**Hand-over after the visit to an online automation shop**

They sell drives and motors as kits to small machine builders, and want their own AC servo motor: 100 W, 200 V class, with an incremental encoder, two flying leads and no brake. They plan 20,000 a year, at a works cost of 60 USD or less.

**Performance, on their existing drive (1.1 A continuous, 3.3 A peak)**
- 0.32 N m at 3000 rpm, 0.95 N m peak, 5000 rpm at most.
- 2500 lines on 5 V, with commutation signals at power-up.
- Rotating inertia up to 0.04 kg cm².
- Continuous duty at 40 °C, on an aluminium plate of 200 x 200 x 6 mm.

**Fit**
- 40 mm square flange, pilot 30 h7 x 2.5 mm, two M4 screws on a 46 mm circle.
- Shaft 8 h6, ending 25 mm from the mounting face, with a 3 x 3 x 14 mm key.
- At most 115 mm behind the mounting face, and no room for cables behind that.
- Motors stand side by side at 42 mm pitch. The cable side may reach 35 mm from the shaft axis.
- At most 0.6 kg.
- Leads end in AMP Dynamic tab housings: D-3200 4-way for power, D-2100 12-way for signals.

**Loads and surroundings**
- 78 N radial, 20 mm in front of the mounting face; 39 N axial, either way. The shaft may shift 0.25 mm at most.
- Body IP65, shaft passage IP40. The plugs are mated in a dry cabinet (IP20).

**Returns**
Parcels get thrown, and buyers lift motors by the leads. A 50 N pull on either lead must not reach a joint inside. Leads and encoder must be replaceable without unsoldering the winding.

**Maker**
A small-motor factory with its own winding, pressing and turning. Its winding machines can't reach into a bore, and it has no clean room.

**Design reasoning**

## What the numbers ask for

100 W at 3000 rpm is 100 / 314 = 0.32 N m. The drive gives 1.1 A for that, so I need at least 0.29 N m/A, and the same for the peak. The radial load hangs in front of the first bearing. With bearing centres 1.5 and 55 mm behind the mounting face, the front one carries 78 x 75 / 53.5 = 109 N and the rear one 31 N.

The flange leaves a 40 mm square. Two opposite corners must let the M4 mounting screws pass, so only the other two are free for screws that hold the motor together.

## Torque without a heavy rotor

A larger rotor gives more torque, but inertia grows with the fourth power of diameter. With a 19 mm magnet the rotor comes to about 0.037 kg cm². At 21 mm the magnet and core alone would grow by half, and the total would pass 0.04. I stay at 19 mm and take the torque from length: a 30 mm stack. At 26.5 mm the peak torque would be an estimated 0.92 N m when hot, 3% short of the 0.95 asked for.

Ten separate magnets would need ten gluing steps and a band in the air gap. I use one neodymium ring, 19 x 15 x 31.5 mm, magnetised in place with ten poles. At 5000 rpm its hoop stress is about 7500 x 524² x 0.0095² = 0.19 MPa, so it needs no band. Twelve teeth and ten poles cog 60 times a turn, and a skew of 6° spans one such period. The ring sits on a steel core in 0.075 mm of elastic glue, because the core grows when it is pressed on and when it warms. The air gap is 0.3 mm.

## Winding in the open

A one-piece stator core would have to be wound through slot mouths of 1.2 mm, from inside the bore. The factory can't do that. So each tooth is its own stack of 60 laminations of 0.5 mm, insulated and wound alone, then hooked to its neighbours. Layered winding fits 160 turns of 0.2 mm wire.

Each phase has four coils, two in series and two such pairs in parallel. With 320 turns in series, a winding factor of 0.933 and 1 T in the gap, the constant is 2.12 x 320 x 0.933 x 19.3 x 30 x 10⁻⁶ x 1 = 0.37 N m/A. That gives 0.40 N m at 1.1 A. At 5000 rpm the voltage induced between leads is 0.367 / √3 x 524 = 111 V, well under 200 V.

One coil has 7.05 ohm and so has one phase. Hot, 1.0 A gives an estimated 0.34 N m, which leaves 0.02 for friction and core loss, so I rate the motor at 1.0 A. Copper loss is then 3 x 1.0² x 7.05 = 21 W cold. At an estimated 2 K/W to the air, the winding settles near 105 °C; the class F wire allows 155 °C, but the PET slot liners only about 130 °C. A four-layer ring board joins the 24 coil ends, which saves hand-laid links.

## A housing cut from a bar

A cast barrel would need a fourth die and draft along the bore. An extruded 6063 housing brings the corner grooves and the keyway along its whole length, and then needs only boring, facing, screw and dowel holes, and paint. That serves the cost aim.

It is shrunk over the core 0.04 mm tight. At 150 °C the bore opens by 37 x 23 x 10⁻⁶ x 130 = 0.11 mm, enough to drop on. Aluminium outgrows steel, so the grip fades near 115 °C; a round key, half in one tooth and half in the housing, then still stops the core. The price is a web of only 0.8 mm behind each corner groove, at an estimated 140 MPa cold. 6063-T6 yields from about 170 MPa, so the tightest fit must be worked out before release.

The brackets and encoder cover carry hubs, pads and ears, so they are die-cast A380, turned where they fit. Each bracket centres on a short spigot and is clocked by a 2 mm dowel. Two M3 x 55 tie screws run through the free corners into the front bracket.

## Holding the shaft still

The front bearing, 8 x 19 x 6, is fixed between a lip and a retaining ring. The rear one, 6 x 15 x 5, slides in its seat against a wave washer: 22.5 N/mm x 0.8 mm = 18 N. This lets the shaft grow with heat.

An inward thrust of 39 N beats 18 N, so the shaft does move back until the retaining ring stops it. A washer stiff enough to prevent that would load both bearings with more than 39 N all the time. I limit the travel instead. The groove's far flank lies 7.02 mm from the lip, for 7 mm of bearing and ring, and the bearing is bought in a close width class.

The same thrust tries to pull the shaft out of the inner ring, so this journal is a k5 press fit. The C45 shaft sees 78 x 21.5 / 50.3 = 33 MPa in bending at the front bearing.

## An encoder that arrives complete

A disc and sensor of our own would be cheaper in parts, but need a clean room. I buy a hollow-shaft unit, 33 mm across, with its own bearings. Two set screws lock it on the round shaft end at any angle, so its zero can be set to the magnets. A stainless leaf spring keeps its body from turning and yields to end play and run-out. The unit sits in motor heat, at an estimated 88 to 99 °C, so it is bought rated to 120 °C.

## Leads that get pulled

Leads leaving rearward would need the room that the customer doesn't have, and leaving sideways they would meet the next motor. Both leave on the cable side, toward the shaft. The encoder's outlet is turned 35° aside, so that its lead passes the power cap.

Each lead enters under a moulded cap. A rubber grommet seals it, but rubber shouldn't carry the pull. A two-ear clamp is crimped into the jacket, and its ears lie in a pocket of the hard cap. The cap's screws clamp through solid feet, which set the rubber sole's squeeze at 0.3 of 1.5 mm, or 20%.

Soldering the phase cores to the board would save a connector, but a torn lead would then mean unsoldering the winding. Three cores end in a latched plug, which goes in through a notch under the power cap. The earth core runs to a lug on the rear bracket, with slack, so that it parts last.

## Order of assembly and service

Teeth are wound, joined into a ring, soldered to the board and shrunk into the housing. The front bearing goes into its bracket, and the rotor is pressed in while a sleeve backs the inner ring from the front. The stator is guided over the rotor in a fixture, since the magnet pulls sideways. Then follow the rear bracket with its earth lug and washer, tie screws, encoder, cover and caps. A loop in the encoder's cores lets the cover slide back far enough to reach the plug.

## Check against the brief

- **Continuous torque:** to be tested. Calculated at 0.37 N m cold and an estimated 0.34 hot at the rated 1.0 A, before friction and core loss. Less 0.02 for those, that is just the 0.32 asked for; a longer stack must make up any shortfall.
- **Peak torque:** to be tested before release. An estimated 1.12 N m cold and 0.92 x 30 / 26.5 = 1.04 hot at 3.3 A, where a 26.5 mm stack would miss by 3%.
- **5000 rpm:** met on voltage, 111 of 200 V, and magnet stress, 0.19 of about 80 MPa.
- **Encoder signals:** met by the bought unit: 2500 lines, 5 V, U V W at power-up.
- **Inertia:** met, 0.037 of 0.04 kg cm².
- **Heat:** to be tested. At the rated 1.0 A the winding runs near 105 °C, or an estimated 114 on a bare, unpainted plate. There the phase plug has the smallest margin, an estimated 110 °C against a rating of 125. At a constant 1.1 A it would reach about 126, so the rating label is to give 1.0 A, to which the drive's overload protection is to be set. Whether the buyer's drive allows that is still to be asked; if not, plug and slot liners need a higher rating.
- **Flange, pilot, shaft, key and plugs:** met: pilot 29.99 mm and shaft 7.995 mm lie within h7 and h6, the rest is as given.
- **Length:** met, 103.6 of 115 mm with the label; no cable behind.
- **Width and cable side:** met by the body and caps, 40 mm at a pitch of 42 and 31 mm from the axis. The leads must be laid close along the motor to stay within 35 mm.
- **Mass:** met, 0.53 of 0.6 kg with leads.
- **Shaft load:** met in bending: tripled for notches, 33 MPa makes 100, where C45 bears about 250 in rotating bending. The front bearing carries 109 N of a static rating near 900. The journal's grip against 39 N, an estimated 90 N at the least, is to be tested.
- **Shaft shift:** to be tested, by a gauge on every motor; an estimated 0.19 mm at worst.
- **IP65 and IP40:** to be tested. The power cap's sole crosses the joint between housing and bracket, which relies on liquid sealant, and the encoder cap overhangs the rounded edges of its flat; a leak there calls for a wider flat. IP40 needs a shielded front bearing, 698 ZZ; the parts list says only 698.
- **50 N pull:** to be tested; the clamp's bite in the jacket decides it.
- **Thrown parcels:** to be tested, in the packing.
- **Replacement:** met without unsoldering. A new power lead still means taking off the encoder and rear bracket, because the earth lug is inside.
- **Cost:** not costed; the 60 USD stay open until all parts are priced for 20,000 a year. The extruded housing, the die castings and the ring board serve it.

design.py (build123d, millimetres) builds the pieces and their assembly, and ends with product, the parts list, where each made piece names the folder of its shop programs. Its other words: bodies: what moves as one, the first standing still; joins: how the copies of a body hold; joints: a tree, each at 0 in the pose drawn; flexible: thin and springy; cables: drawn only; order: each copy with the way it comes from, and how far; show: about six seconds of the product at work; stands: false if it is held, hung or bolted down; mounted: what a wall, door or bench holds; in_place: wound, tied or threaded where it sits; carries: the load of its use; yearly: how many are made in a year; spec: the ratings, loads, sizes and flows of such a product; drives: what moves each axis; tools: tool points with their payload; tolerances: datums, sizes and fits that matter, by piece. Part 1 of 2:

FILE: design.py
"""100 W AC servo motor, 200 V, 3000 rpm, 40 mm flange, with a 2500-line encoder and two flying leads.

The pieces of the motor are built on its axis: Z runs rearward from the mounting face, +Y is the cable side.
"""
import math
from functools import cache

from build123d import *


# Frame, with the usual 40 mm servo flange: pilot 30 h7, two M4 on a circle of 46
FRAME = 40
CORNER = 1.2                    # broken corners
RELIEF = 8.8                    # the two corners that are cut back for the mounting screws
GROOVE_R = 3.7                  # passes the head of an M4 socket screw
BOLT_CIRCLE = 46
MOUNT_ANGLES, TIE_ANGLES = (45, 225), (135, 315)
MOUNT_HOLE, TIE_HOLE, TIE_THREAD = 4.5, 3.4, 3
PILOT_D, PILOT_H = 29.99, 2.5
EAR = 5
LEAD_IN = 0.3
STOCK = 0.4                     # on the turned faces of the die castings
SPIGOT_H = 2.6                  # each bracket centres in the housing on a land of 2
DOWEL_AT, DOWEL_D, DOWEL_L, DOWEL_IN = (12.3, -17.5), 2, 5, 3       # pressed into each end of the housing, it clocks the bracket
DOWEL_PILOT, DOWEL_HOLE, DOWEL_ROOM = 1.8, 2.1, 0.7

# Stations along the axis
HOUSING_Z, BRACKET_Z = 8, 49
PARTING_Z, TIE_SEAT_Z, SQUARE_Z = 52.5, 55.5, 56.5
COVER_Z, BODY_END = 58.5, 103.5

# Front bracket
FRONT_DRAFT = 1.7
FRONT_REGISTER, FRONT_ROOM_R = 36.6, 17.4
REGISTER_PLAY = 0.02
FRONT_BEARING, FRONT_BEARING_Z, FRONT_SEAT_D = (8, 19, 6), -1.5, 19         # seat JS7, a push fit
CLIP_GROOVE_D, CLIP_GROOVE_W, CLIP_T, CLIP_MARGIN = 20, 1.1, 1, 1.5         # DIN 472, 19 x 1
CLIP_Z, CLIP_PLAY = FRONT_BEARING_Z + FRONT_BEARING[2], 0.02
CLIP_GROOVE_END = CLIP_Z + CLIP_T + CLIP_PLAY       # this flank sets the shaft's end play
CLIP_GROOVE_Z = CLIP_GROOVE_END - CLIP_GROOVE_W     # this one lies under the bearing's chamfer
FRONT_HUB_R, FRONT_FLOOR_Z = 11.6, 3
FRONT_HUB_END = CLIP_GROOVE_END + CLIP_MARGIN + LEAD_IN                     # 1.6 short of the coils
FRONT_SHAFT_HOLE = 15           # passes the sleeve that backs the inner ring while the rotor is pressed in

# Rear bracket
STEP_R = 19.5
FLAT_W = 21
EAR_END = 12.5
COVER_SCREW_X, COVER_SCREW_Y, COVER_THREAD, COVER_THREAD_DEPTH = 18.2, 10.6, 1.6, 4.2
COVER_TAP_HOLE, COVER_TAP_DEPTH = 1.25, 4.9
REAR_ROOM_R, REAR_FLOOR_Z, REAR_FACE_Z = 17.4, 58.5, 61.5
RING_ROOM_R, RING_ROOM_Z = 17.7, 49.5     # bored round the connection ring and its tape
REAR_BEARING, REAR_BEARING_Z = (6, 15, 5), 52.5
REAR_SEAT_D, REAR_HUB_R, REAR_HUB_Z, REAR_SHAFT_HOLE = 15.01, 9.6, 52, 7
COVER_SEAT_D, COVER_PLAY = 36.2, 0.1
SEAL_BORE, SEAL_CORD, SEAL_GROOVE_D, SEAL_GROOVE_W, SEAL_Z = 34.5, 1, 34.6, 1.5, 59.95
NOTCH_W, NOTCH_END = 8, 55
EARTH_R, EARTH_ANGLE, EARTH_Z, EARTH_THREAD = 13.5, 10, 56.5, 3

# Encoder cover
COVER_R, COVER_DRAFT, COVER_EDGE_R = 19.45, 1, 1.4
COVER_FLAT_Y = 19.9
COVER_EAR_X, COVER_EAR_T, COVER_HOLE, COVER_BLEND_R = 19.85, 2.7, 1.8, 0.5
COVER_SPOT_D, COVER_SPOT_Z = 3.6, COVER_Z + COVER_EAR_T - 0.2       # spot faces that free the screws' heads from the barrel
COVER_ROOM_R, COVER_ROOM_DRAFT, COVER_END_WALL = 17.85, 1.5, 1.7
COVER_SEAT_DEPTH, COVER_WINDOW = 3.5, 6.8
COVER_RIB_Y, COVER_RIB_R, COVER_RIB_Z = 16.2, 2, 94.5                 # behind the cap's blind holes

# Stator: twelve separate teeth, each a stack that is insulated and wound in layers on its own
TEETH = 12
HALF_PITCH = 180 / TEETH
TOOTH_ANGLES = [HALF_PITCH * (2 * k + 1) for k in range(TEETH)]
SHEET, SHEETS = 0.5, 60
STACK, STACK_Z = SHEET * SHEETS, 12.5
STACK_END = STACK_Z + STACK
HOUSING_BORE, STATOR_BORE = 37, 19.6
STACK_D = HOUSING_BORE + 0.04   # shrink fit: the housing goes on at 150 C and is tight up to 115 C; its thinnest web bears 140 MPa cold
TOOTH_W, SHOE_R, SLOT_FLOOR, SLOT_MOUTH, SLOT_CORNER_R = 2.5, 10.5, 15.5, 1.2, 0.25
TONGUE_AT, TONGUE_R, TONGUE_PLAY = 17.3, 0.5, 0.01      # each tooth's yoke hooks into the next
STATOR_KEY_D, STATOR_KEY_L, STATOR_KEY_ANGLE, KEYWAY_W = 1.5, 16, 315, 1.6      # half in a tooth's back, half in the housing
PEG_R, PEG_D, PEG_H, PEG_PLAY = 16.1, 1.2, 1.8, 0.1
# A liner wraps each side of a coil, and its lap closes the slot and parts the phases. Lap and overhang leave 2 of creepage to the steel.
LINER_T, LINER_OVER, LINER_LAP, LINER_PLAY = 0.125, 1.9, 2, 0.01
BOBBIN_BORE, BOBBIN_FLOOR, BOBBIN_EDGE_R, BOBBIN_LIP, BOBBIN_DRAFT = 19.7, 2.2, 0.4, 3.6, 0.5
FRONT_BOBBIN_R, FRONT_BOBBIN_WALL = 16.8, 4.6
BOBBIN_R, BOBBIN_WALL, BOBBIN_POST = 17.3, 4, 4.8
COIL_IN, COIL_OUT = SHOE_R + LINER_T + LINER_PLAY, SLOT_FLOOR - LINER_T - LINER_PLAY
COIL_ENDS = (1.15, 2.2)         # depth of the end turns at the shoe and at the yoke
TURNS, WIRE_D = 160, 0.2        # eleven layers; the copper fills 58% of the liner
# Each terminal pin stands in the middle of the rear insulator's wall, 2 d from both faces and 3 d deep
PIN_AT, PIN_D, PIN_L, PIN_Z = (16.35, 1.9), 0.4, 3.5, 2.8
PIN_KNURL_D, PIN_KNURL_Z, PIN_KNURL_L = 0.46, 0.2, 0.8
RING_T, RING_BORE, RING_PIN_HOLE = 1, 17, PIN_D + 0.2
RING_Z = STACK_END + BOBBIN_POST
TAPE_T, TAPE_W, TAPE_FOLD = 0.1, 6.35, 1.8
# The socket for U, V and W is surface-mounted on the ring's rear face, under the notch: (along Y, across, high)
PHASES, PHASE_PITCH = "UVW", 2
PHASE_SOCKET, PHASE_SOCKET_Y, PHASE_TAIL = (4.7, 9, 4.2), 10.1, 1
PHASE_PLUG, PHASE_PLUG_AT = (8.4, 6.8, 2.6), (0.8, 0, 2.2)

# Rotor: one ring magnet, magnetised in place with ten poles that are skewed by one period of the cogging
POLES, SKEW = 10, 6
MAGNET_BORE, MAGNET_D, MAGNET_L = 15, 19, 31.5
BOND_LINE = 0.075               # of elastic glue: the core swells as it is pressed on and as it warms, and must not meet the brittle ring
CORE_D, CORE_BORE, CORE_L = MAGNET_BORE - 2 * BOND_LINE, 9, MAGNET_L + 0.5      # room for the glue, and for the magnet's tolerance
CORE_Z = STACK_Z + (STACK - MAGNET_L) / 2
CORE_END = CORE_Z + CORE_L
BALANCE_D, BALANCE_T = 17, 2

# Shaft: end 8 h6 x 25
SHAFT_D, SHAFT_OUT, SHAFT_END = 7.995, 25, 79.5
JOURNAL_OVER, JOURNAL_Z = 0.005, -2
FRONT_JOURNAL_D = FRONT_BEARING[0] + 0.007      # the upper limit of k5: this fit carries an inward thrust
COLLAR_D, CORE_SEAT_D, NECK_D, STUB_D = 10.5, 9.03, 8, 5.98
KEY_W, KEY_L, KEY_DEPTH, KEY_Z = 3, 14, 1.8, -16
KEY_SEAT_W = 2.98               # P9
WAIST_D, CORE_LAND = 8.8, 5     # the core bears on two lands: 9 kN to press on, 8 N m at the least to slip

# The encoder's hub locks at any angle on the round stub, to set its zero to the magnets; slots in the leaf spring trim it
ENCODER_D, ENCODER_L, FLUTE_R = 33, 21, 2.6
LEAF_T, LEAF_BEND_R, LEAF_RISE, LEAF_LEG, LEAF_W, LEAF_TIP, LEAF_TIP_R = 0.2, 1.2, 6, 10.9, 9, 16.7, 2
LEAF_HOLE, LEAF_FRAME = 12, (8.6, 8.8)                  # the frame between the legs: its hole, and its half sizes
BLADE_X, BLADE_W, BLADE_ROOT = 10.5, 1.2, -5.5          # each blade runs along Y, from the frame to a pad on the encoder
PAD_Y, PAD_W, ENCODER_POST_H = 6, 4.4, 0.8              # the encoder touches the leaf with two posts only
FOOT_R, FOOT_SLOT = 14.3, (3.6, 2.2)
SMALL_THREAD, SMALL_HOLE = 2, 2.2
ENCODER_Z = REAR_FACE_Z + LEAF_RISE + LEAF_T
HUB_D, HUB_Z, SET_SCREW_Z, SET_SCREW_ANGLES = 11, 62.1, 64.4, (-45, 45)
DISC_Z, BOARD_Z, BOARD_T = 11, 13.5, 1.2
SOCKET_Y, SOCKET_PITCH, SOCKET_Z, SOCKET_PLUG_H = 4.5, 1.5, 16.5, 6.5

# Outlet caps: X runs rearward from the two screws, Z up from the motor's face.
# The encoder's outlet is turned aside, so that its lead passes the power cap.
CAP_HALF, CAP_TOP_HALF, CAP_WALL, CAP_DRAFT = 9.7, 5.7, 1.4, 1
CAP_RECESS_D, CAP_SCREW_Y = 4.8, 7.5
CAP_SCREW_L, CAP_TAP_HOLE, CAP_FOOT_D = 5, 1.6, 4   # the screws clamp through two solid feet, into blind holes
BUSH_OUT, BUSH_IN, BUSH_SQUEEZE = 1.4, 1.4, 0.25    # the grommet's bush before and behind the cap's front
BUSH_GRIP = 0.15                                    # its bore is that much a side under the lead, which stretches it
SOLE, SOLE_FREE = 1.2, 1.5                          # its sole as squeezed and as moulded
POWER_WINDOW, POWER_WINDOW_X = 7.4, 0.8             # in the sole
# A two-ear clamp is crimped into each jacket. Its ears lie in a pocket of the cap, which takes a pull, push or twist on the lead
CLAMP_X, CLAMP_L, CLAMP_T, CLAMP_BITE, CLAMP_EAR_H, CLAMP_PLAY = 2.5, 3, 0.4, 0.2, 2, 0.1
JACKET_IN = CLAMP_X + CLAMP_L + 1
LINING_BORE, LINING_L = 5, 2.6                      # the collar that lines the cover's window
POWER_CAP = dict(z=51, height=11, shoulder=3, rear=(6.6, 3.9), lead=6.4, lead_z=5, bush=4.2, ears=11.2, outlet=(-12.2, 0, 0),
                 plan=[(-12.2, -CAP_HALF), (3.4, -CAP_HALF), (6.8, -5.7), (6.8, 5.7), (3.4, CAP_HALF), (-12.2, CAP_HALF)])
ENCODER_CAP = dict(z=97.1, height=8.6, shoulder=2.6, rear=(5.2, 2.8), lead=5.3, lead_z=3.6, bush=3.5, ears=8.3, outlet=(-8.8, 3.9, -35),
                   plan=[(-4.1, -CAP_HALF), (2.8, -CAP_HALF), (5.3, -7.2), (5.3, 7.2), (2.8, CAP_HALF), (-4.75, CAP_HALF), (-11.8, -0.4)])

# Labels, their print left off
LABEL_T, LABEL_R, CAUTION_LABEL, CAUTION_Y = 0.1, 1, (21.5, 11.5), -1.4
RATING_LABEL = (16, 30)

# Plugs: X runs from the wires to the mouth
POWER_PITCH, SIGNAL_PITCH = 5.08, 2.5
POWER_WAYS = [(y * POWER_PITCH / 2, z * POWER_PITCH / 2) for y, z in ((-1, 1), (1, -1), (-1, -1), (1, 1))]
SIGNAL_WAYS = [(y * SIGNAL_PITCH * 0.7, (2.5 - k) * SIGNAL_PITCH) for k in range(6) for y in (1, -1)]
SIGNALS = 9
CONTACT_X = 3

# Ratings that follow from the winding: 0.37 N m/A, 14 ohm between leads and, at 1.0 A, 21 W of copper loss at 20 C.
# At 2 K/W from winding to air (on a plate of 200 x 200 x 6) and 40 C, it settles near 105 C; class F allows 155.
VOLTS, RATED_AMPS, GAP_FLUX, WINDING_FACTOR = 200, 1, 1, 0.933
TORQUE_CONSTANT = 3 / math.sqrt(2) * 2 * TURNS * WINDING_FACTOR * GAP_FLUX * (MAGNET_D + STATOR_BORE) / 2 * STACK * 1e-6
COIL_METRES = TURNS * (2 * (STACK + 2 * BOBBIN_FLOOR + TOOTH_W) + math.pi * sum(COIL_ENDS) / 2) / 1000
WIRE_AREA = math.pi * WIRE_D ** 2 / 4
COIL_OHMS, COIL_GRAMS = 0.0175 * COIL_METRES / WIRE_AREA, 8.9 * COIL_METRES * WIRE_AREA

LOW = (Align.CENTER, Align.CENTER, Align.MIN)
AHEAD = (Align.MIN, Align.CENTER, Align.CENTER)


def polar(r, angle):
    return r * math.cos(math.radians(angle)), r * math.sin(math.radians(angle))


def turned(point, angle):
    """A corner (x, y) or (x, y, radius), turned about the origin."""
    c, s = polar(1, angle)
    return (c * point[0] - s * point[1], s * point[0] + c * point[1], *point[2:])


def slope(angle):
    return math.tan(math.radians(angle))


def both_sides(half):
    """The corners of an outline that is symmetric about X, from those above it."""
    return [*half, *((x, -y, *r) for x, y, *r in reversed(half) if abs(y) > 1e-9)]


def outline(corners, plane=Plane.XY):
    """A sketch through corners (x, y), or (x, y, radius) where they are rounded."""
    area = sum(a[0] * b[1] - b[0] * a[1] for a, b in zip(corners, [*corners[1:], corners[0]]))
    with BuildSketch(plane) as sketch:
        Polygon(*[c[:2] for c in corners[::1 if area > 0 else -1]], align=None)
        for x, y, *radius in corners:
            if radius:
                fillet(sketch.vertices().sort_by_distance((x, y, 0))[0], radius[0])
    return sketch.sketch


def section(corners):
    """Half the section of a round piece, by corners (r, z)."""
    return outline(corners, Plane.XZ)


def drafted(sketch, length, angle):
    """A sketch extruded up or down along Z, its walls leaning in by the draft angle."""
    base, way = sketch.faces()[0].center().Z, (0, 0, math.copysign(1, length))
    with BuildPart() as part:
        extrude(sketch, abs(length), dir=way)
        draft([f for f in part.faces() if abs(f.normal_at().Z) < 0.5], Plane((0, 0, base), z_dir=way), angle)
    return part.part


def ridges(solid):
    """The sharp outside edges of a solid: on a core, they would leave notches in the moulding."""
    found = []
    for edge in solid.edges():
        normals = [face.normal_at(edge @ 0.5) for face in solid.faces() if edge in face.edges()]
        if len(normals) == 2 and normals[0].dot(normals[1]) < 0.9 and not solid.is_inside(edge @ 0.5 + (normals[0] - normals[1]).normalized() * 0.05):
            found.append(edge)
    return ShapeList(found)


def tube(bore, d, length, edge=0):
    """The section of a ring, with its four edges broken."""
    a, b = bore / 2, d / 2
    if not edge:
        return section([(a, 0), (b, 0), (b, length), (a, length)])
    return section([(a + edge, 0), (b - edge, 0), (b, edge), (b, length - edge), (b - edge, length), (a + edge, length), (a, length - edge), (a, edge)])


def cap_hole_depths(cap):
    """Thread and drilled depth under a cap's screws: each one and a half pitches past the one before."""
    tip = CAP_SCREW_L - cap["shoulder"]
    return tip + 0.65, tip + 1.3


MOUNT_HOLES = [polar(BOLT_CIRCLE / 2, a) for a in MOUNT_ANGLES]
TIE_HOLES = [polar(BOLT_CIRCLE / 2, a) for a in TIE_ANGLES]
COVER_SCREWS = [(x * COVER_SCREW_X, y * COVER_SCREW_Y) for x in (-1, 1) for y in (-1, 1)]
FOOT_HOLES = [(0, FOOT_R), (0, -FOOT_R)]
LEAF_SCREWS = [(BLADE_X, PAD_Y), (-BLADE_X, -PAD_Y)]
CAP_SCREWS = [(0, CAP_SCREW_Y), (0, -CAP_SCREW_Y)]
EARTH_AT = polar(EARTH_R, EARTH_ANGLE)
PINS = [turned((PIN_AT[0], side * PIN_AT[1]), a) for a in TOOTH_ANGLES for side in (-1, 1)]     # start and end of each coil
PHASE_WAYS = {phase: (k - 1) * PHASE_PITCH for k, phase in enumerate(PHASES)}       # across the socket
SOCKET_SEAT = Pos(0, PHASE_SOCKET_Y, RING_T) * Rot(0, 0, 90)                        # on the ring
POWER_SEAT = Plane((0, FRAME / 2, POWER_CAP["z"]), x_dir=(0, 0, 1), z_dir=(0, 1, 0))
ENCODER_SEAT = Plane((0, COVER_FLAT_Y - (ENCODER_CAP["z"] - COVER_Z) * slope(COVER_DRAFT), ENCODER_CAP["z"]),
                     x_dir=(0, -slope(COVER_DRAFT), 1), z_dir=(0, 1, slope(COVER_DRAFT)))


# ---------------------------------------------------------------- frame

def frame_outline(z, grooved=True):
    """The square of the body: two corners broken, the other two cut back and grooved."""
    h, back = FRAME / 2, RELIEF if grooved else CORNER
    half = [(h, h - back, 1), (h - back, h, 1), (CORNER - h, h, 0.8), (-h, h - CORNER, 0.8)]
    with BuildSketch(Plane.XY.offset(z)) as sketch:
        add(outline(half + [turned(c, 180) for c in half]))
        if grooved:
            with Locations(*MOUNT_HOLES):
                Circle(GROOVE_R, mode=Mode.SUBTRACT)
            fillet([v for v in sketch.vertices() if any(abs(math.dist((v.X, v.Y), c) - GROOVE_R) < 0.01 for c in MOUNT_HOLES)], 0.5)
    return sketch.sketch


def relief_outline(z, angle):
    """What is cut from a corner behind the flange's ear."""
    land = (FRAME - RELIEF) / math.sqrt(2) - 0.2
    with BuildSketch(Plane.XY.offset(z)) as sketch:
        add(outline([turned(c, angle) for c in both_sides([(land, 9), (land + 9, 9)])]))
        with Locations(polar(BOLT_CIRCLE / 2, angle)):
            Circle(GROOVE_R + 0.15)
    return sketch.sketch


@cache
def front_casting():
    """The front bracket as it leaves the die, which parts at the mounting face."""
    pilot, seat, top = PILOT_D / 2 + STOCK, FRONT_BEARING[1] / 2 - STOCK, HOUSING_Z + SPIGOT_H + STOCK
    spigot, room, hole = FRONT_REGISTER / 2 + STOCK, FRONT_ROOM_R, FRONT_SHAFT_HOLE / 2 - STOCK
    with BuildPart() as part:
        add(drafted(frame_outline(-STOCK, grooved=False), HOUSING_Z + 2 * STOCK, FRONT_DRAFT))
        for angle in MOUNT_ANGLES:
            add(drafted(relief_outline(HOUSING_Z + STOCK, angle), EAR - HOUSING_Z - STOCK, 3), mode=Mode.SUBTRACT)
        revolve(section([(0, -PILOT_H - STOCK), (pilot - 0.1, -PILOT_H - STOCK), (pilot + 0.1, -STOCK, 0.6), (pilot + 2, -STOCK), (pilot + 2, 0), (0, 0)]))
        revolve(section([(0, HOUSING_Z), (spigot + 0.1, HOUSING_Z), (spigot - 0.05, top), (0, top)]))
        revolve(section([(0, -PILOT_H - STOCK), (hole - 0.2, -PILOT_H - STOCK), (hole, FRONT_BEARING_Z + STOCK), (seat - 0.4, FRONT_BEARING_Z + STOCK, 0.8),
                         (seat + 0.1, FRONT_HUB_END + STOCK), (FRONT_HUB_R, FRONT_HUB_END + STOCK), (FRONT_HUB_R + 0.4, FRONT_FLOOR_Z, 1),
                         (room - 0.5, FRONT_FLOOR_Z, 1), (room, top), (0, top)]), mode=Mode.SUBTRACT)
    return part.part


SWING = FRAME * 0.75            # beyond the corners


def make_front_bracket():
    seat, spigot, top = FRONT_SEAT_D / 2, (FRONT_REGISTER - REGISTER_PLAY) / 2, HOUSING_Z + SPIGOT_H
    hole, pilot, gap = FRONT_SHAFT_HOLE / 2, PILOT_D / 2, (FRONT_HUB_R + FRONT_ROOM_R) / 2
    with BuildPart() as part:
        add(front_casting())
        revolve(section([(hole, -PILOT_H), (pilot - LEAD_IN, -PILOT_H), (pilot, LEAD_IN - PILOT_H), (pilot, 0), (SWING, 0), (SWING, HOUSING_Z),
                         (spigot, HOUSING_Z), (spigot, top - LEAD_IN), (spigot - LEAD_IN, top), (gap, top),
                         (gap, FRONT_HUB_END), (seat + LEAD_IN, FRONT_HUB_END), (seat, FRONT_HUB_END - LEAD_IN),
                         (seat, CLIP_GROOVE_END), (CLIP_GROOVE_D / 2, CLIP_GROOVE_END), (CLIP_GROOVE_D / 2, CLIP_GROOVE_Z), (seat, CLIP_GROOVE_Z),
                         (seat, FRONT_BEARING_Z), (hole, FRONT_BEARING_Z)]),
                mode=Mode.INTERSECT)
        with Locations(*MOUNT_HOLES):
            Hole(MOUNT_HOLE / 2)
        with Locations(*TIE_HOLES):
            Hole(TIE_THREAD / 2)
        with Locations((*DOWEL_AT, HOUSING_Z)):
            Hole(DOWEL_HOLE / 2, DOWEL_L - DOWEL_IN + DOWEL_ROOM)
    return part.part


def keyway_outline(z):
    """The groove for the stator's key, extruded with the housing in one of its thick corners."""
    with BuildSketch(Plane.XY.offset(z)) as sketch:
        with Locations(polar(STACK_D / 2 - 1, STATOR_KEY_ANGLE)):
            SlotCenterToCenter(2, KEYWAY_W, rotation=STATOR_KEY_ANGLE)
    return sketch.sketch


def make_stator_housing():
    bore, register = HOUSING_BORE / 2, FRONT_REGISTER / 2
    with BuildPart() as part:
        extrude(frame_outline(HOUSING_Z), BRACKET_Z - HOUSING_Z)
        revolve(section([(0, HOUSING_Z), (register + LEAD_IN, HOUSING_Z), (register, HOUSING_Z + LEAD_IN), (register, STACK_Z), (bore, STACK_Z),
                         (bore, BRACKET_Z - LEAD_IN), (bore + LEAD_IN, BRACKET_Z), (0, BRACKET_Z)]), mode=Mode.SUBTRACT)
        with Locations(*[(*at, BRACKET_Z) for at in TIE_HOLES]):
            Hole(TIE_HOLE / 2)
        extrude(keyway_outline(HOUSING_Z), BRACKET_Z - HOUSING_Z, mode=Mode.SUBTRACT)
        with Locations(Plane((*DOWEL_AT, BRACKET_Z)), Plane((*DOWEL_AT, HOUSING_Z), z_dir=(0, 0, -1))):
            for d, depth in ((DOWEL_D, DOWEL_IN), (DOWEL_PILOT, DOWEL_IN + DOWEL_ROOM)):
                Cylinder(d / 2, 2 * depth, mode=Mode.SUBTRACT)
    return part.part


def dowel(d, length):
    """ISO 2338 m6."""
    with BuildPart() as part:
        Cylinder(d / 2, length, align=LOW)
        chamfer(part.edges().filter_by(GeomType.CIRCLE), d / 10)
    return part.part


def make_dowel():
    return dowel(DOWEL_D, DOWEL_L)


def make_stator_key():
    return dowel(STATOR_KEY_D, STATOR_KEY_L)


def barrel_outline(z, radius, flat_y):
    """The round section of the cover, with its raised flat on the cable side."""
    with BuildSketch(Plane.XY.offset(z)) as sketch:
        Circle(radius)
        Rectangle(FLAT_W, flat_y, align=(Align.CENTER, Align.MIN))
        corners = [v for v in sketch.vertices() if abs(abs(v.X) - FLAT_W / 2) < 0.01]
        fillet([v for v in corners if v.Y < flat_y - 0.01], 1.9)
        fillet([v for v in sketch.vertices() if abs(abs(v.X) - FLAT_W / 2) < 0.01 and v.Y > flat_y - 0.01], 2.2)
    return sketch.sketch


def ear_outline(z, half, end, turn):
    """A bar that carries two of the cover's screws, from a tie screw to a cut-back corner."""
    edge = FRAME - RELIEF + 1.4 * (half - FRAME / 2)
    bar = [(half, -end, 1.2), (half, edge - half, 1.2), (edge - 14, 14), (12, 14), (12, -end)]
    return outline([turned(c, turn) for c in bar], Plane.XY.offset(z))


def notch_tool():
    """The notch through which the phase plug and the earth core enter the rear bracket."""
    front = BRACKET_Z - SPIGOT_H - STOCK
    with BuildPart() as part:
        extrude(outline([(-NOTCH_W / 2 - 0.4, front), (NOTCH_W / 2 + 0.4, front), (NOTCH_W / 2, NOTCH_END, 1.5), (-NOTCH_W / 2, NOTCH_END, 1.5)],
                        Plane.XZ.offset(-FRAME / 2 - 1)), 7)
    return part.part


def cap_pad():
    """A pad on the cable side, milled level with the housing as a seat for the power cap's seal."""
    front, top, face, half = BRACKET_Z - STOCK, COVER_Z + STOCK, FRAME / 2, FLAT_W / 2
    with BuildPart() as part:
        extrude(outline([(face - 1, front), (face + 0.25, front), (face + 0.42, PARTING_Z), (face + 0.2, top), (face - 1, top)], Plane.YZ), half, both=True)
        side = [(half - 0.4, front), (half - 0.2, PARTING_Z), (half - 0.4, SQUARE_Z - 0.5), (half - 2.7, top)]
        extrude(outline([*side, *((-x, z) for x, z in reversed(side))], Plane.XZ), FRAME, both=True, mode=Mode.INTERSECT)
    return part.part


def screw_ribs(y, radius, start, end):
    """Two ribs in a casting's room, behind a cap's screws; they thicken from start to end."""
    with BuildPart() as part:
        with Locations((CAP_SCREW_Y, y, start), (-CAP_SCREW_Y, y, start)):
            Cone(radius, radius + (end - start) * slope(3.5), end - start, align=LOW)
        fillet(part.edges().group_by(Axis.Z)[0], 0.5)
    return part.part


@cache
def rear_blank():
    """The outside of the rear bracket as cast: drafted both ways from the parting."""
    front, top = BRACKET_Z - SPIGOT_H - STOCK, COVER_Z + STOCK
    spigot, seat = HOUSING_BORE / 2 + STOCK, COVER_SEAT_D / 2 + STOCK
    with BuildPart() as step:
        add(drafted(barrel_outline(SQUARE_Z, STEP_R, FRAME / 2), top - SQUARE_Z, 3))
        for turn in (0, 180):
            add(drafted(ear_outline(SQUARE_Z, FRAME / 2 + 0.3, EAR_END + 1, turn), top - SQUARE_Z, 3))
        with Locations((0, 0, PARTING_Z)):
            Box(FRAME + 2, FRAME + 2, SQUARE_Z - PARTING_Z, align=LOW)
    with BuildPart() as part:
        add(drafted(frame_outline(PARTING_Z), top - PARTING_Z, 2))
        add(step.part, mode=Mode.INTERSECT)
        for angle in TIE_ANGLES:
            corners = [turned(c, angle - 45) for c in [(EAR_END - 0.2, EAR_END - 0.2, 3.9), (FRAME, EAR_END - 0.2), (FRAME, FRAME), (EAR_END - 0.2, FRAME)]]
            pocket = drafted(outline(corners, Plane.XY.offset(top)), TIE_SEAT_Z - top, 3)
            add(pocket.fillet(0.5, pocket.faces().sort_by(Axis.Z)[0].edges()), mode=Mode.SUBTRACT)
        add(drafted(frame_outline(PARTING_Z), BRACKET_Z - STOCK - PARTING_Z, 2.5))
        add(cap_pad())
        revolve(section([(0, front), (spigot - 0.1, front), (spigot + 0.05, BRACKET_Z), (0, BRACKET_Z)]))
        revolve(section([(0, COVER_Z), (seat + 0.1, COVER_Z), (seat - 0.1, REAR_FACE_Z + STOCK), (0, REAR_FACE_Z + STOCK)]))
    return part.part


@cache
def rear_room():
    """What the die's core leaves hollow in the rear bracket, round the bearing hub and the earth pad."""
    front, seat, hole = BRACKET_Z - SPIGOT_H - STOCK, REAR_SEAT_D / 2 - STOCK, REAR_SHAFT_HOLE / 2 - STOCK
    with BuildPart() as part:
        revolve(section([(0, front), (REAR_ROOM_R, front), (REAR_ROOM_R - 0.6, REAR_FLOOR_Z, 2), (REAR_HUB_R + 0.45, REAR_FLOOR_Z, 1),
                         (REAR_HUB_R, REAR_HUB_Z - STOCK), (seat + 0.1, REAR_HUB_Z - STOCK), (seat - 0.35, REAR_FLOOR_Z - STOCK, 0.8),
                         (hole, REAR_FLOOR_Z - STOCK), (hole - 0.35, REAR_FACE_Z + STOCK), (0, REAR_FACE_Z + STOCK)]))
        pad = [turned(c, EARTH_ANGLE) for c in both_sides([(REAR_HUB_R - 1.2, 3.4), (REAR_ROOM_R + 1, 3.4)])]
        add(drafted(outline(pad, Plane.XY.offset(REAR_FLOOR_Z + 0.5)), EARTH_Z - REAR_FLOOR_Z - 0.5, 7), mode=Mode.SUBTRACT)
        add(notch_tool())
        fillet(ridges(part.part).filter_by_position(Axis.Z, EARTH_Z - 0.1, REAR_FLOOR_Z + 0.1), 0.5)
    return part.part


def make_rear_bracket():
    seat, spigot, front = REAR_SEAT_D / 2, (HOUSING_BORE - REGISTER_PLAY) / 2, BRACKET_Z - SPIGOT_H
    hole, pilot, groove = REAR_SHAFT_HOLE / 2, (COVER_SEAT_D - COVER_PLAY) / 2, SEAL_GROOVE_D / 2
    with BuildPart() as part:
        add(rear_blank())
        add(rear_room(), mode=Mode.SUBTRACT)
        revolve(section([(hole, REAR_FACE_Z), (hole, REAR_FLOOR_Z), (seat, REAR_FLOOR_Z), (seat, REAR_HUB_Z + LEAD_IN), (seat + LEAD_IN, REAR_HUB_Z),
                         (EARTH_R, REAR_HUB_Z), (EARTH_R, RING_ROOM_Z), (RING_ROOM_R, RING_ROOM_Z), (RING_ROOM_R, front),
                         (spigot - LEAD_IN, front), (spigot, front + LEAD_IN), (spigot, BRACKET_Z),
                         (SWING, BRACKET_Z), (SWING, COVER_Z), (pilot, COVER_Z), (pilot, SEAL_Z - SEAL_GROOVE_W / 2), (groove, SEAL_Z - SEAL_GROOVE_W / 2),
                         (groove, SEAL_Z + SEAL_GROOVE_W / 2), (pilot, SEAL_Z + SEAL_GROOVE_W / 2), (pilot, REAR_FACE_Z - LEAD_IN), (pilot - LEAD_IN, REAR_FACE_Z)]),
                mode=Mode.INTERSECT)
        with Locations(*[(*at, TIE_SEAT_Z) for at in TIE_HOLES]):
            Cylinder(TIE_HOLE / 2, 20, mode=Mode.SUBTRACT)
        with Locations(*[(*at, COVER_Z) for at in COVER_SCREWS]):
            Hole(COVER_THREAD / 2, COVER_THREAD_DEPTH)
            Hole(COVER_TAP_HOLE / 2, COVER_TAP_DEPTH)
        with Locations(*[(*at, REAR_FACE_Z) for at in FOOT_HOLES]):
            Hole(SMALL_THREAD / 2, REAR_FACE_Z - REAR_FLOOR_Z + 0.5)
        with Locations((*EARTH_AT, REAR_FACE_Z)):
            Hole(EARTH_THREAD / 2, REAR_FACE_Z - EARTH_Z + 0.5)
        with Locations(Plane((*DOWEL_AT, BRACKET_Z), z_dir=(0, 0, -1))):
            Hole(DOWEL_HOLE / 2, DOWEL_L - DOWEL_IN + DOWEL_ROOM)
        with Locations(POWER_SEAT):
            Box(FRAME, FRAME, 1, align=LOW, mode=Mode.SUBTRACT)
            with Locations(*CAP_SCREWS):
                for d, depth in zip((SMALL_THREAD, CAP_TAP_HOLE), cap_hole_depths(POWER_CAP)):
                    Hole(d / 2, depth)
    return part.part


@cache
def cover_blank():
    """The outside of the encoder cover as cast, from the die's parting at its rim."""
    rim, grown, top = COVER_Z - STOCK, STOCK * slope(COVER_DRAFT), COVER_Z + COVER_EAR_T
    with BuildPart() as ears:
        for turn in (0, 180):
            add(drafted(ear_outline(rim, COVER_EAR_X, EAR_END, turn), top + 1 - rim, 3))
        root = COVER_R - (COVER_EAR_T + 2) * slope(COVER_DRAFT)
        revolve(section([(0, top + 0.7), (root, top + 0.7), (root, top, COVER_BLEND_R), (SWING, top), (SWING, top + 2), (0, top + 2)]), mode=Mode.SUBTRACT)
    with BuildPart() as part:
        add(drafted(barrel_outline(rim, COVER_R + grown, COVER_FLAT_Y + grown), BODY_END - rim, COVER_DRAFT))
        fillet(part.faces().sort_by(Axis.Z)[-1].edges(), COVER_EDGE_R)
        add(ears.part)
    return part.part


@cache
def cover_room():
    rim, end = COVER_Z - STOCK, BODY_END - COVER_END_WALL
    with BuildPart() as part:
        revolve(section([(0, rim), (COVER_ROOM_R, rim), (COVER_ROOM_R - (end - rim) * slope(COVER_ROOM_DRAFT), end, 1), (0, end)]))
        add(screw_ribs(COVER_RIB_Y, COVER_RIB_R, COVER_RIB_Z, end + 0.5), mode=Mode.SUBTRACT)
    return part.part


def make_encoder_cover():
    seat, deep = COVER_SEAT_D / 2, COVER_Z + COVER_SEAT_DEPTH
    with BuildPart() as part:
        add(cover_blank())
        add(cover_room(), mode=Mode.SUBTRACT)
        revolve(section([(0, COVER_Z - 1), (SWING, COVER_Z - 1), (SWING, COVER_Z), (seat + LEAD_IN, COVER_Z), (seat, COVER_Z + 0.6),
                         (seat, deep), (seat - 1, deep + 1), (0, deep + 1)]), mode=Mode.SUBTRACT)
        with Locations(*[(*at, COVER_SPOT_Z) for at in COVER_SCREWS]):
            Cylinder(COVER_SPOT_D / 2, BODY_END - COVER_SPOT_Z, align=LOW, mode=Mode.SUBTRACT)
            Hole(COVER_HOLE / 2, COVER_EAR_T)
        with Locations(ENCODER_SEAT):
            Hole(COVER_WINDOW / 2, 5)
            with Locations(*CAP_SCREWS):
                for d, depth in zip((SMALL_THREAD, CAP_TAP_HOLE), cap_hole_depths(ENCODER_CAP)):
                    Hole(d / 2, depth)
    return part.part


# ---------------------------------------------------------------- stator

def beside(x, gap):
    """A point at x on the tooth along +X, that far short of the middle of the next slot."""
    return x, x * slope(HALF_PITCH) - gap / polar(1, HALF_PITCH)[0]


def make_lamination():
    """One sheet of the tooth along +X. The winder holds the stack by the notch in its back."""
    half = [beside(STATOR_BORE / 2 - 1, SLOT_MOUTH / 2), (*beside(SHOE_R, SLOT_MOUTH / 2), SLOT_CORNER_R), (SHOE_R, TOOTH_W / 2, SLOT_CORNER_R),
            (SLOT_FLOOR, TOOTH_W / 2, SLOT_CORNER_R), beside(SLOT_FLOOR, 0), beside(STACK_D / 2 + 1, 0)]
    with BuildPart() as part:
        with BuildSketch():
            add(outline(both_sides(half)))
            Circle(STACK_D / 2, mode=Mode.INTERSECT)
            Circle(STATOR_BORE / 2, mode=Mode.SUBTRACT)
            with Locations(polar(TONGUE_AT, HALF_PITCH)):
                Circle(TONGUE_R)
            with Locations(polar(TONGUE_AT, -HALF_PITCH)):
                Circle(TONGUE_R + TONGUE_PLAY, mode=Mode.SUBTRACT)
            with Locations((STACK_D / 2, 0)):
                Circle(STATOR_KEY_D / 2 + 0.02, mode=Mode.SUBTRACT)
            with Locations((PEG_R, 0)):
                Circle(PEG_D / 2, mode=Mode.SUBTRACT)
        extrude(amount=SHEET)
    return part.part


LINER_L = STACK + 2 * LINER_OVER
# Its middle line: the inner flap, the shoe, the flank, the yoke, and the outer flap, which is folded over the inner one once the coil is wound
LINER_LINE = [beside(SHOE_R + 0.3 + LINER_LAP, 1.5 * LINER_T + 2 * LINER_PLAY), beside(SHOE_R + LINER_T / 2, 1.5 * LINER_T + 2 * LINER_PLAY),
              (SHOE_R + LINER_T / 2, (TOOTH_W + LINER_T) / 2), (SLOT_FLOOR - LINER_T / 2, (TOOTH_W + LINER_T) / 2),
              beside(SLOT_FLOOR - LINER_T / 2, LINER_T / 2 + LINER_PLAY), beside(SHOE_R + 0.3, LINER_T / 2 + LINER_PLAY)]


def make_slot_liner():
    """It lines one side of the tooth along +X; turned over, it fits the other."""
    with BuildPart() as part:
        with BuildSketch():
            with BuildLine():
                FilletPolyline(*LINER_LINE, radius=SLOT_CORNER_R - LINER_T / 2)
            trace(line_width=LINER_T)
        extrude(amount=LINER_L / 2, both=True)
    return part.part


def end_insulator(radius, wall):
    """It stands on the end of the tooth along +X, between the ends of the two liners: a floor, a lip over the shoe, a wall over the yoke and a peg."""
    with BuildSketch() as lip:
        add(outline(both_sides([beside(STATOR_BORE / 2 - 1, SLOT_MOUTH / 2), beside(SHOE_R, SLOT_MOUTH / 2)])))
        Circle(BOBBIN_BORE / 2, mode=Mode.SUBTRACT)
    with BuildSketch() as back:
        add(outline(both_sides([beside(x, TONGUE_R + 0.2) for x in (SLOT_FLOOR, radius + 1)])))
        Circle(radius, mode=Mode.INTERSECT)
    with BuildPart() as part:
        floor = [(-TOOTH_W / 2, 0), (TOOTH_W / 2, 0), (TOOTH_W / 2, BOBBIN_FLOOR, BOBBIN_EDGE_R), (-TOOTH_W / 2, BOBBIN_FLOOR, BOBBIN_EDGE_R)]
        extrude(outline(floor, Plane.YZ.offset(SHOE_R - 0.1)), SLOT_FLOOR - SHOE_R + 0.2)
        add(drafted(lip.sketch, BOBBIN_LIP, BOBBIN_DRAFT))
        add(drafted(back.sketch, wall, BOBBIN_DRAFT))
        with Locations((PEG_R, 0, -PEG_H)):
            Cylinder((PEG_D - PEG_PLAY) / 2, PEG_H, align=LOW)
        chamfer(part.faces().sort_by(Axis.Z)[0].edges(), 0.2)
    return part.part


def make_front_insulator():
    return end_insulator(FRONT_BOBBIN_R, FRONT_BOBBIN_WALL)


def make_rear_insulator():
    """Its wall holds the coil's two pins, and its post carries the connection ring."""
    with BuildPart() as part:
        add(end_insulator(BOBBIN_R, BOBBIN_WALL))
        with Locations((PIN_AT[0], 0, BOBBIN_WALL)):
            Box(1.3, 2.2, BOBBIN_POST - BOBBIN_WALL, align=LOW)
        with Locations(*[(PIN_AT[0], side * PIN_AT[1], BOBBIN_WALL) for side in (-1, 1)]):
            Hole(PIN_D / 2, BOBBIN_WALL - PIN_Z)
    return part.part


def make_coil():
    """The winding of one tooth, with both ends wrapped round their pins."""
    wide, long = TOOTH_W + 2 * (LINER_T + LINER_PLAY), STACK + 2 * BOBBIN_FLOOR
    wrap_z = STACK / 2 + (BOBBIN_WALL + BOBBIN_POST) / 2
    with BuildPart() as part:
        for at, end in zip((COIL_IN, COIL_OUT), COIL_ENDS):
            with BuildSketch(Plane.YZ.offset(at)):
                RectangleRounded(2 * beside(at, 2 * LINER_T + 4 * LINER_PLAY)[1], long + 2 * end, end + BOBBIN_EDGE_R)
        loft(ruled=True)
        with BuildSketch(Plane.YZ.offset(COIL_IN)):
            RectangleRounded(wide, long, BOBBIN_EDGE_R)
        extrude(amount=COIL_OUT - COIL_IN, mode=Mode.SUBTRACT)
        for side in (-1, 1):
            with Locations((COIL_OUT - 0.5, side * (PIN_AT[1] - (PIN_D + WIRE_D) / 2 - 0.01), wrap_z - 0.2)):
                Cylinder(WIRE_D / 2, PIN_AT[0] - COIL_OUT + 0.5, rotation=(0, 90, 0), align=LOW)
            with Locations((PIN_AT[0], side * PIN_AT[1], wrap_z)):
                Cylinder(PIN_D / 2 + 0.25, 0.7)
                Cylinder(PIN_D / 2 + 0.01, 0.7, mode=Mode.SUBTRACT)
    return part.part


def make_terminal_pin():
    with BuildPart() as part:
        Cylinder(PIN_D / 2, PIN_L, align=LOW)
        with BuildSketch(Plane.XY.offset(PIN_KNURL_Z)):
            with PolarLocations(PIN_D / 2 - 0.05, 6):
                Polygon((0, -0.07), ((PIN_KNURL_D - PIN_D) / 2 + 0.05, 0), (0, 0.07), align=None)
        extrude(amount=PIN_KNURL_L)     # straight knurl
    return part.part


def make_connection_ring():
    with BuildPart() as part:
        revolve(tube(RING_BORE, 2 * BOBBIN_R, RING_T))
        with Locations(*PINS):
            Hole(RING_PIN_HOLE / 2)
    return part.part


PHASE_LATCH_X, PHASE_BARB = 2.2, 0.35


def make_phase_socket():
    """X runs from its solder tails to its mouth. The plug's barb catches in the window of its roof."""
    deep, wide, high = PHASE_SOCKET
    with BuildPart() as part:
        Box(deep, wide, high, align=(Align.MIN, Align.CENTER, Align.MIN))
        with Locations(*[(-PHASE_TAIL, y, 0) for y in PHASE_WAYS.values()]):
            Box(PHASE_TAIL, 0.5, 0.3, align=(Align.MIN, Align.CENTER, Align.MIN))
        with Locations(PHASE_PLUG_AT):
            Box(deep, PHASE_PLUG[1] + 0.1, PHASE_PLUG[2] + 0.1, align=AHEAD, mode=Mode.SUBTRACT)
            with Locations((0, PHASE_PLUG[1] / 2, 0.5)):
                Box(deep, 1.1, 0.9, align=AHEAD, mode=Mode.SUBTRACT)        # keyway
            with Locations((PHASE_LATCH_X - 1.3, 0, PHASE_PLUG[2] / 2)):
                Box(1.35, 2.4, 2, align=AHEAD, mode=Mode.SUBTRACT)
    return part.part


def make_phase_plug():
    """X runs from its nose to its wires."""
    long, wide, high = PHASE_PLUG
    with BuildPart() as part:
        Box(long, wide, high, align=AHEAD)
        with Locations((0, wide / 2, 0.5)):
            Box(PHASE_SOCKET[0], 0.9, 0.8, align=AHEAD)     # key
        extrude(outline([(PHASE_LATCH_X - 1.2, high / 2), (PHASE_LATCH_X, high / 2), (PHASE_LATCH_X, high / 2 + PHASE_BARB)], Plane.XZ), 1.1, both=True)
        with Locations(*[(long - 3, y, 0) for y in PHASE_WAYS.values()]):
            Box(3, PHASE_PITCH - 0.2, 1.9, align=AHEAD, mode=Mode.SUBTRACT)
    return part.part


def make_end_tape():
    """It lies round the connection ring and folds in over the tips of the pins."""
    inner, outer, lip = BOBBIN_R + 0.01, BOBBIN_R + TAPE_T, TAPE_W - TAPE_T
    with BuildPart() as part:
        revolve(section([(inner, 0), (outer, 0), (outer, TAPE_W), (inner - TAPE_FOLD, TAPE_W), (inner - TAPE_FOLD, lip), (inner, lip)]))
    return part.part


# ---------------------------------------------------------------- rotor

CORE_SEAT_Z, NECK_Z = CORE_Z - BALANCE_T, CORE_END + BALANCE_T
STUB_Z = REAR_BEARING_Z + REAR_BEARING[2] + 0.5
SHAFT_STEPS = [(SHAFT_D, -SHAFT_OUT, JOURNAL_Z), (FRONT_JOURNAL_D, JOURNAL_Z, CLIP_Z), (COLLAR_D, CLIP_Z, CORE_SEAT_Z),
               (CORE_SEAT_D, CORE_SEAT_Z, NECK_Z + 0.5), (NECK_D, NECK_Z + 0.5, REAR_BEARING_Z),
               (REAR_BEARING[0] + JOURNAL_OVER, REAR_BEARING_Z, STUB_Z), (STUB_D, STUB_Z, SHAFT_END)]     # diameter, from, to
SHAFT_CHAMFER = 0.5
WAIST = [(CORE_SEAT_D / 2, CORE_Z + CORE_LAND), (WAIST_D / 2, CORE_Z + CORE_LAND + 1), (WAIST_D / 2, CORE_END - CORE_LAND - 1), (CORE_SEAT_D / 2, CORE_END - CORE_LAND)]
RUN_OUT_D, RUN_OUT_W, RUN_OUT_RAMP = 7.8, 1, 0.3    # inside the pilot, it parts the two ground sizes and leads the bearing on
RUN_OUT = [(SHAFT_D / 2, JOURNAL_Z - RUN_OUT_W / 2), (RUN_OUT_D / 2, JOURNAL_Z - RUN_OUT_W / 2 + RUN_OUT_RAMP),
           (RUN_OUT_D / 2, JOURNAL_Z + RUN_OUT_W / 2 - RUN_OUT_RAMP), (FRONT_JOURNAL_D / 2, JOURNAL_Z + RUN_OUT_W / 2)]


def make_shaft():
    with BuildPart() as part:
        for d, start, end in SHAFT_STEPS:
            with Locations((0, 0, start)):
                Cylinder(d / 2, end - start, align=LOW)
        rims = part.edges().filter_by(GeomType.CIRCLE).group_by(Axis.Z)
        chamfer(rims[0] + rims[-1], SHAFT_CHAMFER)
        chamfer([e for e in part.edges().filter_by(GeomType.CIRCLE) if abs(e.radius - CORE_SEAT_D / 2) < 0.001 and e.center().Z > NECK_Z], LEAD_IN)
        with BuildSketch(Plane.YZ.offset(SHAFT_D / 2 - KEY_DEPTH)):
            with Locations((0, KEY_Z)):
                SlotOverall(KEY_L, KEY_SEAT_W, rotation=90)
        extrude(amount=KEY_W, mode=Mode.SUBTRACT)
        for relief in (WAIST, RUN_OUT):
            revolve(section([*relief, (COLLAR_D / 2, relief[-1][1]), (COLLAR_D / 2, relief[0][1])]), mode=Mode.SUBTRACT)
    return part.part

def make_key():
    with BuildPart() as part:
        with BuildSketch(Plane.YZ):
            SlotOverall(KEY_L, KEY_W, rotation=90)
        extrude(amount=KEY_W)
    return part.part


def make_rotor_core():
    with BuildPart() as part:
        revolve(tube(CORE_BORE, CORE_D, CORE_L, LEAD_IN))
    return part.part


def make_balance_ring():
    with BuildPart() as part:
        revolve(tube(CORE_BORE, BALANCE_D, BALANCE_T, LEAD_IN))
    return part.part


def make_magnet():
    """A closed ring, which needs no band at 5000 rpm. It stops against the front balance ring."""
    with BuildPart() as part:
        revolve(tube(MAGNET_BORE, MAGNET_D, MAGNET_L, 0.2))
    return part.part


def bearing_ring(size, outer):
    bore, d, width = size
    middle, ball = bore + 0.32 * (d - bore), 0.14 * (d - bore)
    with BuildPart() as part:
        revolve(tube(middle + 0.1, d, width, 0.3) if outer else tube(bore, middle, width, 0.25))
        with Locations((0, 0, width / 2)):
            Torus((bore + d) / 4, ball + 0.02 * (not outer), mode=Mode.ADD if outer else Mode.SUBTRACT)
    return part.part


def make_front_inner_ring():
    return bearing_ring(FRONT_BEARING, False)


def make_front_outer_ring():
    return bearing_ring(FRONT_BEARING, True)


def make_rear_inner_ring():
    return bearing_ring(REAR_BEARING, False)


def make_rear_outer_ring():
    return bearing_ring(REAR_BEARING, True)


def make_retaining_ring():
    with BuildPart() as part:
        with BuildSketch():
            Circle(CLIP_GROOVE_D / 2)
            with Locations((0.4, 0)):
                Circle(8.2, mode=Mode.SUBTRACT)
            with Locations((7.2, 3.5), (7.2, -3.5)):
                Circle(1.9)
                Circle(1, mode=Mode.SUBTRACT)
            Rectangle(12, 3, align=(Align.MIN, Align.CENTER), mode=Mode.SUBTRACT)
        extrude(amount=CLIP_T)
    return part.part


WAVE_T, WAVE_SQUEEZE, WAVE_LAP = 0.2, 0.8, 0.02


def make_wave_washer():
    """Two turns of three waves, crest to crest, drawn free: squeezed into their room, they press the rear bearing forward with 18 N."""
    thick, height = WAVE_T, (REAR_FLOOR_Z - REAR_BEARING_Z - REAR_BEARING[2] + WAVE_SQUEEZE + WAVE_LAP) / 2
    wave = lambda r: Edge.make_spline([(*polar(r, a), (height - thick) * (1 + polar(1, 3 * a)[0]) / 2) for a in range(0, 360, 10)], periodic=True,
                                      parameters=list(range(37)))
    with BuildPart() as part:
        with Locations(Pos(0, 0, 0), Pos(0, 0, height - WAVE_LAP) * Rot(0, 0, 60)):
            add(Solid.extrude(Face.make_surface_from_curves(wave(5.8), wave(7.25)), (0, 0, thick)))
    return part.part


# ---------------------------------------------------------------- encoder

def fluted(d, z, flute=FLUTE_R):
    """The encoder's round section, with two flutes that let a driver reach the leaf spring's feet."""
    with BuildSketch(Plane.XY.offset(z)) as sketch:
        Circle(d / 2)
        with Locations(*[(x, math.copysign(FOOT_R + 2, y)) for x, y in FOOT_HOLES]):
            SlotCenterToCenter(4, 2 * flute, rotation=90, mode=Mode.SUBTRACT)
    return sketch.sketch


def make_encoder_body():
    with BuildPart() as part:
        with Locations((0, 0, ENCODER_POST_H)):
            Cylinder(11.5, 2 - ENCODER_POST_H, align=LOW)
        with Locations(*LEAF_SCREWS):
            Cylinder(PAD_W / 2, 2, align=LOW)
        extrude(fluted(ENCODER_D, 2), 1.5)
        extrude(fluted(ENCODER_D - 1.7, 3.5, FLUTE_R + 0.85), 5.5)
        with Locations(*[(*polar(13.2, a), 9) for a in (35, 145, 215, 325)]):
            Cylinder(1.6, BOARD_Z - 9, align=LOW)
        with Locations((-8.3, 0, 9)):
            Cylinder(1.5, 1.4, align=LOW)       # light source
        Hole(4.55)
        with Locations(*LEAF_SCREWS):
            Cylinder(SMALL_THREAD / 2, 5, align=LOW, mode=Mode.SUBTRACT)
    return part.part


def make_encoder_board():
    width = SOCKET_PITCH * (SIGNALS + 1)
    with BuildPart() as part:
        extrude(fluted(ENCODER_D - 2.2, BOARD_Z, FLUTE_R + 1.1), BOARD_T)
        with Locations((-8.3, 0, BOARD_Z - 1)):
            Box(4, 5, 1, align=LOW)             # light sensors for A, B, Z and the pole tracks, behind their fixed grating
        with Locations((0, -5, BOARD_Z + BOARD_T)):
            Box(10, 4, 1.6, align=LOW)          # line driver
        with Locations((0, SOCKET_Y, BOARD_Z + BOARD_T)):
            Box(width + 1.4, 4.6, ENCODER_L - BOARD_Z - BOARD_T, align=LOW)
        with Locations((0, SOCKET_Y, SOCKET_Z)):
            Box(width, 3.2, 6, align=LOW, mode=Mode.SUBTRACT)
        with Locations((4, SOCKET_Y + 1.8, SOCKET_Z)):
            Box(1, 1.2, 6, align=LOW, mode=Mode.SUBTRACT)
    return part.part


def make_encoder_shell():
    with BuildPart() as part:
        extrude(fluted(ENCODER_D, 3.5), ENCODER_L - 3.5)
        extrude(fluted(ENCODER_D - 1.6, 3.5, FLUTE_R + 0.8), ENCODER_L - 4.3, mode=Mode.SUBTRACT)
        with Locations((0, SOCKET_Y, ENCODER_L)):
            Box(SOCKET_PITCH * (SIGNALS + 1) + 1.8, 5, 3, mode=Mode.SUBTRACT)
    return part.part


def make_encoder_hub():
    front = HUB_Z - ENCODER_Z
    with BuildPart() as part:
        revolve(section([(3.3, front), (HUB_D / 2, front), (HUB_D / 2, -0.6), (4.5, -0.6), (4.5, DISC_Z - 1.2), (6, DISC_Z - 1.2), (6, DISC_Z),
                         (4.5, DISC_Z), (4.5, DISC_Z + 1.5), (3, DISC_Z + 1.5), (3, front + LEAD_IN)]))
        for angle in SET_SCREW_ANGLES:
            with Locations(Plane((0, 0, SET_SCREW_Z - ENCODER_Z), z_dir=(*polar(1, angle), 0))):
                Cylinder(1.5, HUB_D, align=LOW, mode=Mode.SUBTRACT)
    return part.part


def make_encoder_disc():
    with BuildPart() as part:
        revolve(Pos(0, 0, DISC_Z) * tube(9, 20, 1))
    return part.part


def make_board_plug():
    with BuildPart() as part:
        Box(SOCKET_PITCH * (SIGNALS + 1) - 0.04, 3.16, SOCKET_PLUG_H, align=LOW)
        with Locations((4, 1.8, 0)):
            Box(0.9, 0.8, SOCKET_PLUG_H, align=LOW)     # key
        with Locations((0, 0, SOCKET_PLUG_H)):
            with GridLocations(SOCKET_PITCH, 0, SIGNALS, 1):
                Box(1.1, 1.6, 2, mode=Mode.SUBTRACT)
    return part.part


def leaf_corners(tip):
    """The leaf spring seen along the axis, with its feet ending at tip: the +X side, then the other."""
    (side, end), leg, near, far = LEAF_FRAME, LEAF_W / 2, BLADE_X - BLADE_W / 2, BLADE_X + BLADE_W / 2
    (left, right), (low, high) = [(c - PAD_W / 2, c + PAD_W / 2) for c in (BLADE_X, PAD_Y)]
    half = [(leg, tip, LEAF_TIP_R), (leg, 7.5, 1), (side, 1.5, 1), (side, BLADE_ROOT, 0.5), (near, BLADE_ROOT, 0.5), (near, low, 0.4), (left, low, 0.8),
            (left, high, 1.5), (right, high, 0.5), (right, low, 0.5), (far, low, 0.5), (far, BLADE_ROOT, 0.5), (right, BLADE_ROOT, 0.3), (right, -end, 0.5),
            (leg, -end, 0.5), (leg, -tip, LEAF_TIP_R)]
    return half + [turned(c, 180) for c in half]


def make_leaf_spring():
    """Its legs give along Y, its blades along X and along the axis; turning loads both edgewise. Its feet stand on z = 0."""
    with BuildPart() as part:
        with BuildSketch(Plane.YZ):
            with BuildLine():
                half = [(LEAF_LEG, LEAF_RISE + LEAF_T / 2), (LEAF_LEG, LEAF_T / 2), (LEAF_TIP, LEAF_T / 2)]
                FilletPolyline(*[(-y, z) for y, z in reversed(half)], *half, radius=LEAF_BEND_R + LEAF_T / 2)
            trace(line_width=LEAF_T)
        extrude(amount=BLADE_X + PAD_W, both=True)
        extrude(outline(leaf_corners(LEAF_TIP)), LEAF_RISE + 1, mode=Mode.INTERSECT)
        with BuildSketch():
            Circle(LEAF_HOLE / 2)
            with Locations(*LEAF_SCREWS):
                Circle(SMALL_HOLE / 2)
            with Locations(*FOOT_HOLES):
                SlotOverall(*FOOT_SLOT)
        extrude(amount=LEAF_RISE + 1, mode=Mode.SUBTRACT)
    return part.part


# ---------------------------------------------------------------- outlet caps

def outlet(cap):
    """Where the lead enters a cap: on its front wall, with X pointing inward."""
    x, y, turn = cap["outlet"]
    return Pos(x, y) * Rot(0, 0, turn)


def cap_plan(cap, z, inset=0):
    with BuildSketch(Plane.XY.offset(z)) as sketch:
        add(outline(cap["plan"]))
        if inset:
            offset(amount=-inset, kind=Kind.INTERSECTION)
        fillet(sketch.vertices(), 0.6)
    return sketch.sketch


def flank(cap, low, high, inset):
    """A sloping wall, from low at the shoulder to high at the top: where it stands at each height."""
    lean = (low - high) / (cap["height"] - cap["shoulder"])
    return lambda z: low - lean * (z - cap["shoulder"]) - inset * math.hypot(1, lean)


def cap_body(cap, inset=0):
    """A roof with sloping sides and rear; with an inset, the room under it."""
    top, side, rear = cap["height"] - inset, flank(cap, CAP_HALF, CAP_TOP_HALF, inset), flank(cap, *cap["rear"], inset)
    with BuildPart() as part:
        add(drafted(cap_plan(cap, SOLE, inset), cap["height"], CAP_DRAFT))
        extrude(outline([(side(0), 0), (side(top), top, 0.8), (-side(top), top, 0.8), (-side(0), 0)], Plane.YZ.offset(-20)), 40, mode=Mode.INTERSECT)
        wedge = [(rear(0), 0), (rear(top - 0.5), top - 0.5, 1), (rear(top) - 2.5, top + 1), (20, top + 1), (20, 0)]
        extrude(outline(wedge, Plane.XZ.offset(-20)), 40, mode=Mode.SUBTRACT)
    return part.part


def arch(cap, grow, floor):
    """The section of the grommet's bush, and of the notch that holds it."""
    r, lean = cap["bush"] + grow, 2
    side, rise = polar(r, lean)
    foot = side + (cap["lead_z"] + rise - floor) * slope(lean)
    with BuildSketch(Plane.YZ.offset(-BUSH_OUT)) as sketch:
        with BuildLine():
            Polyline((-side, cap["lead_z"] + rise), (-foot, floor), (foot, floor), (side, cap["lead_z"] + rise))
            ThreePointArc((side, cap["lead_z"] + rise), (0, cap["lead_z"] + r), (-side, cap["lead_z"] + rise))
        make_face()
    return outlet(cap) * sketch.sketch


def inward(cap):
    return (*polar(1, cap["outlet"][2]), 0)


def recess_outline(z, side, grow):
    """The recess round one screw's head, open to that side."""
    with BuildSketch(Plane.XY.offset(z)) as sketch:
        with Locations((0, side * (CAP_SCREW_Y + 3))):
            SlotCenterToCenter(6, CAP_RECESS_D + 2 * grow, rotation=90)
    return sketch.sketch


def across(cap, start, end, z, height):
    """A drafted slab across the outlet, from start to end along it."""
    return drafted(outlet(cap) * outline(both_sides([(start, 2 * CAP_HALF), (end, 2 * CAP_HALF)]), Plane.XY.offset(z)), height, CAP_DRAFT / 2)


def tunnel(cap, radius, start, end):
    """An arch of that radius over the lead, open toward the sole."""
    with BuildPart() as part:
        extrude(arch(cap, radius - cap["bush"], SOLE), 2 * JACKET_IN, dir=inward(cap))
        add(across(cap, start, end, SOLE, cap["height"]), mode=Mode.INTERSECT)
    return part.part
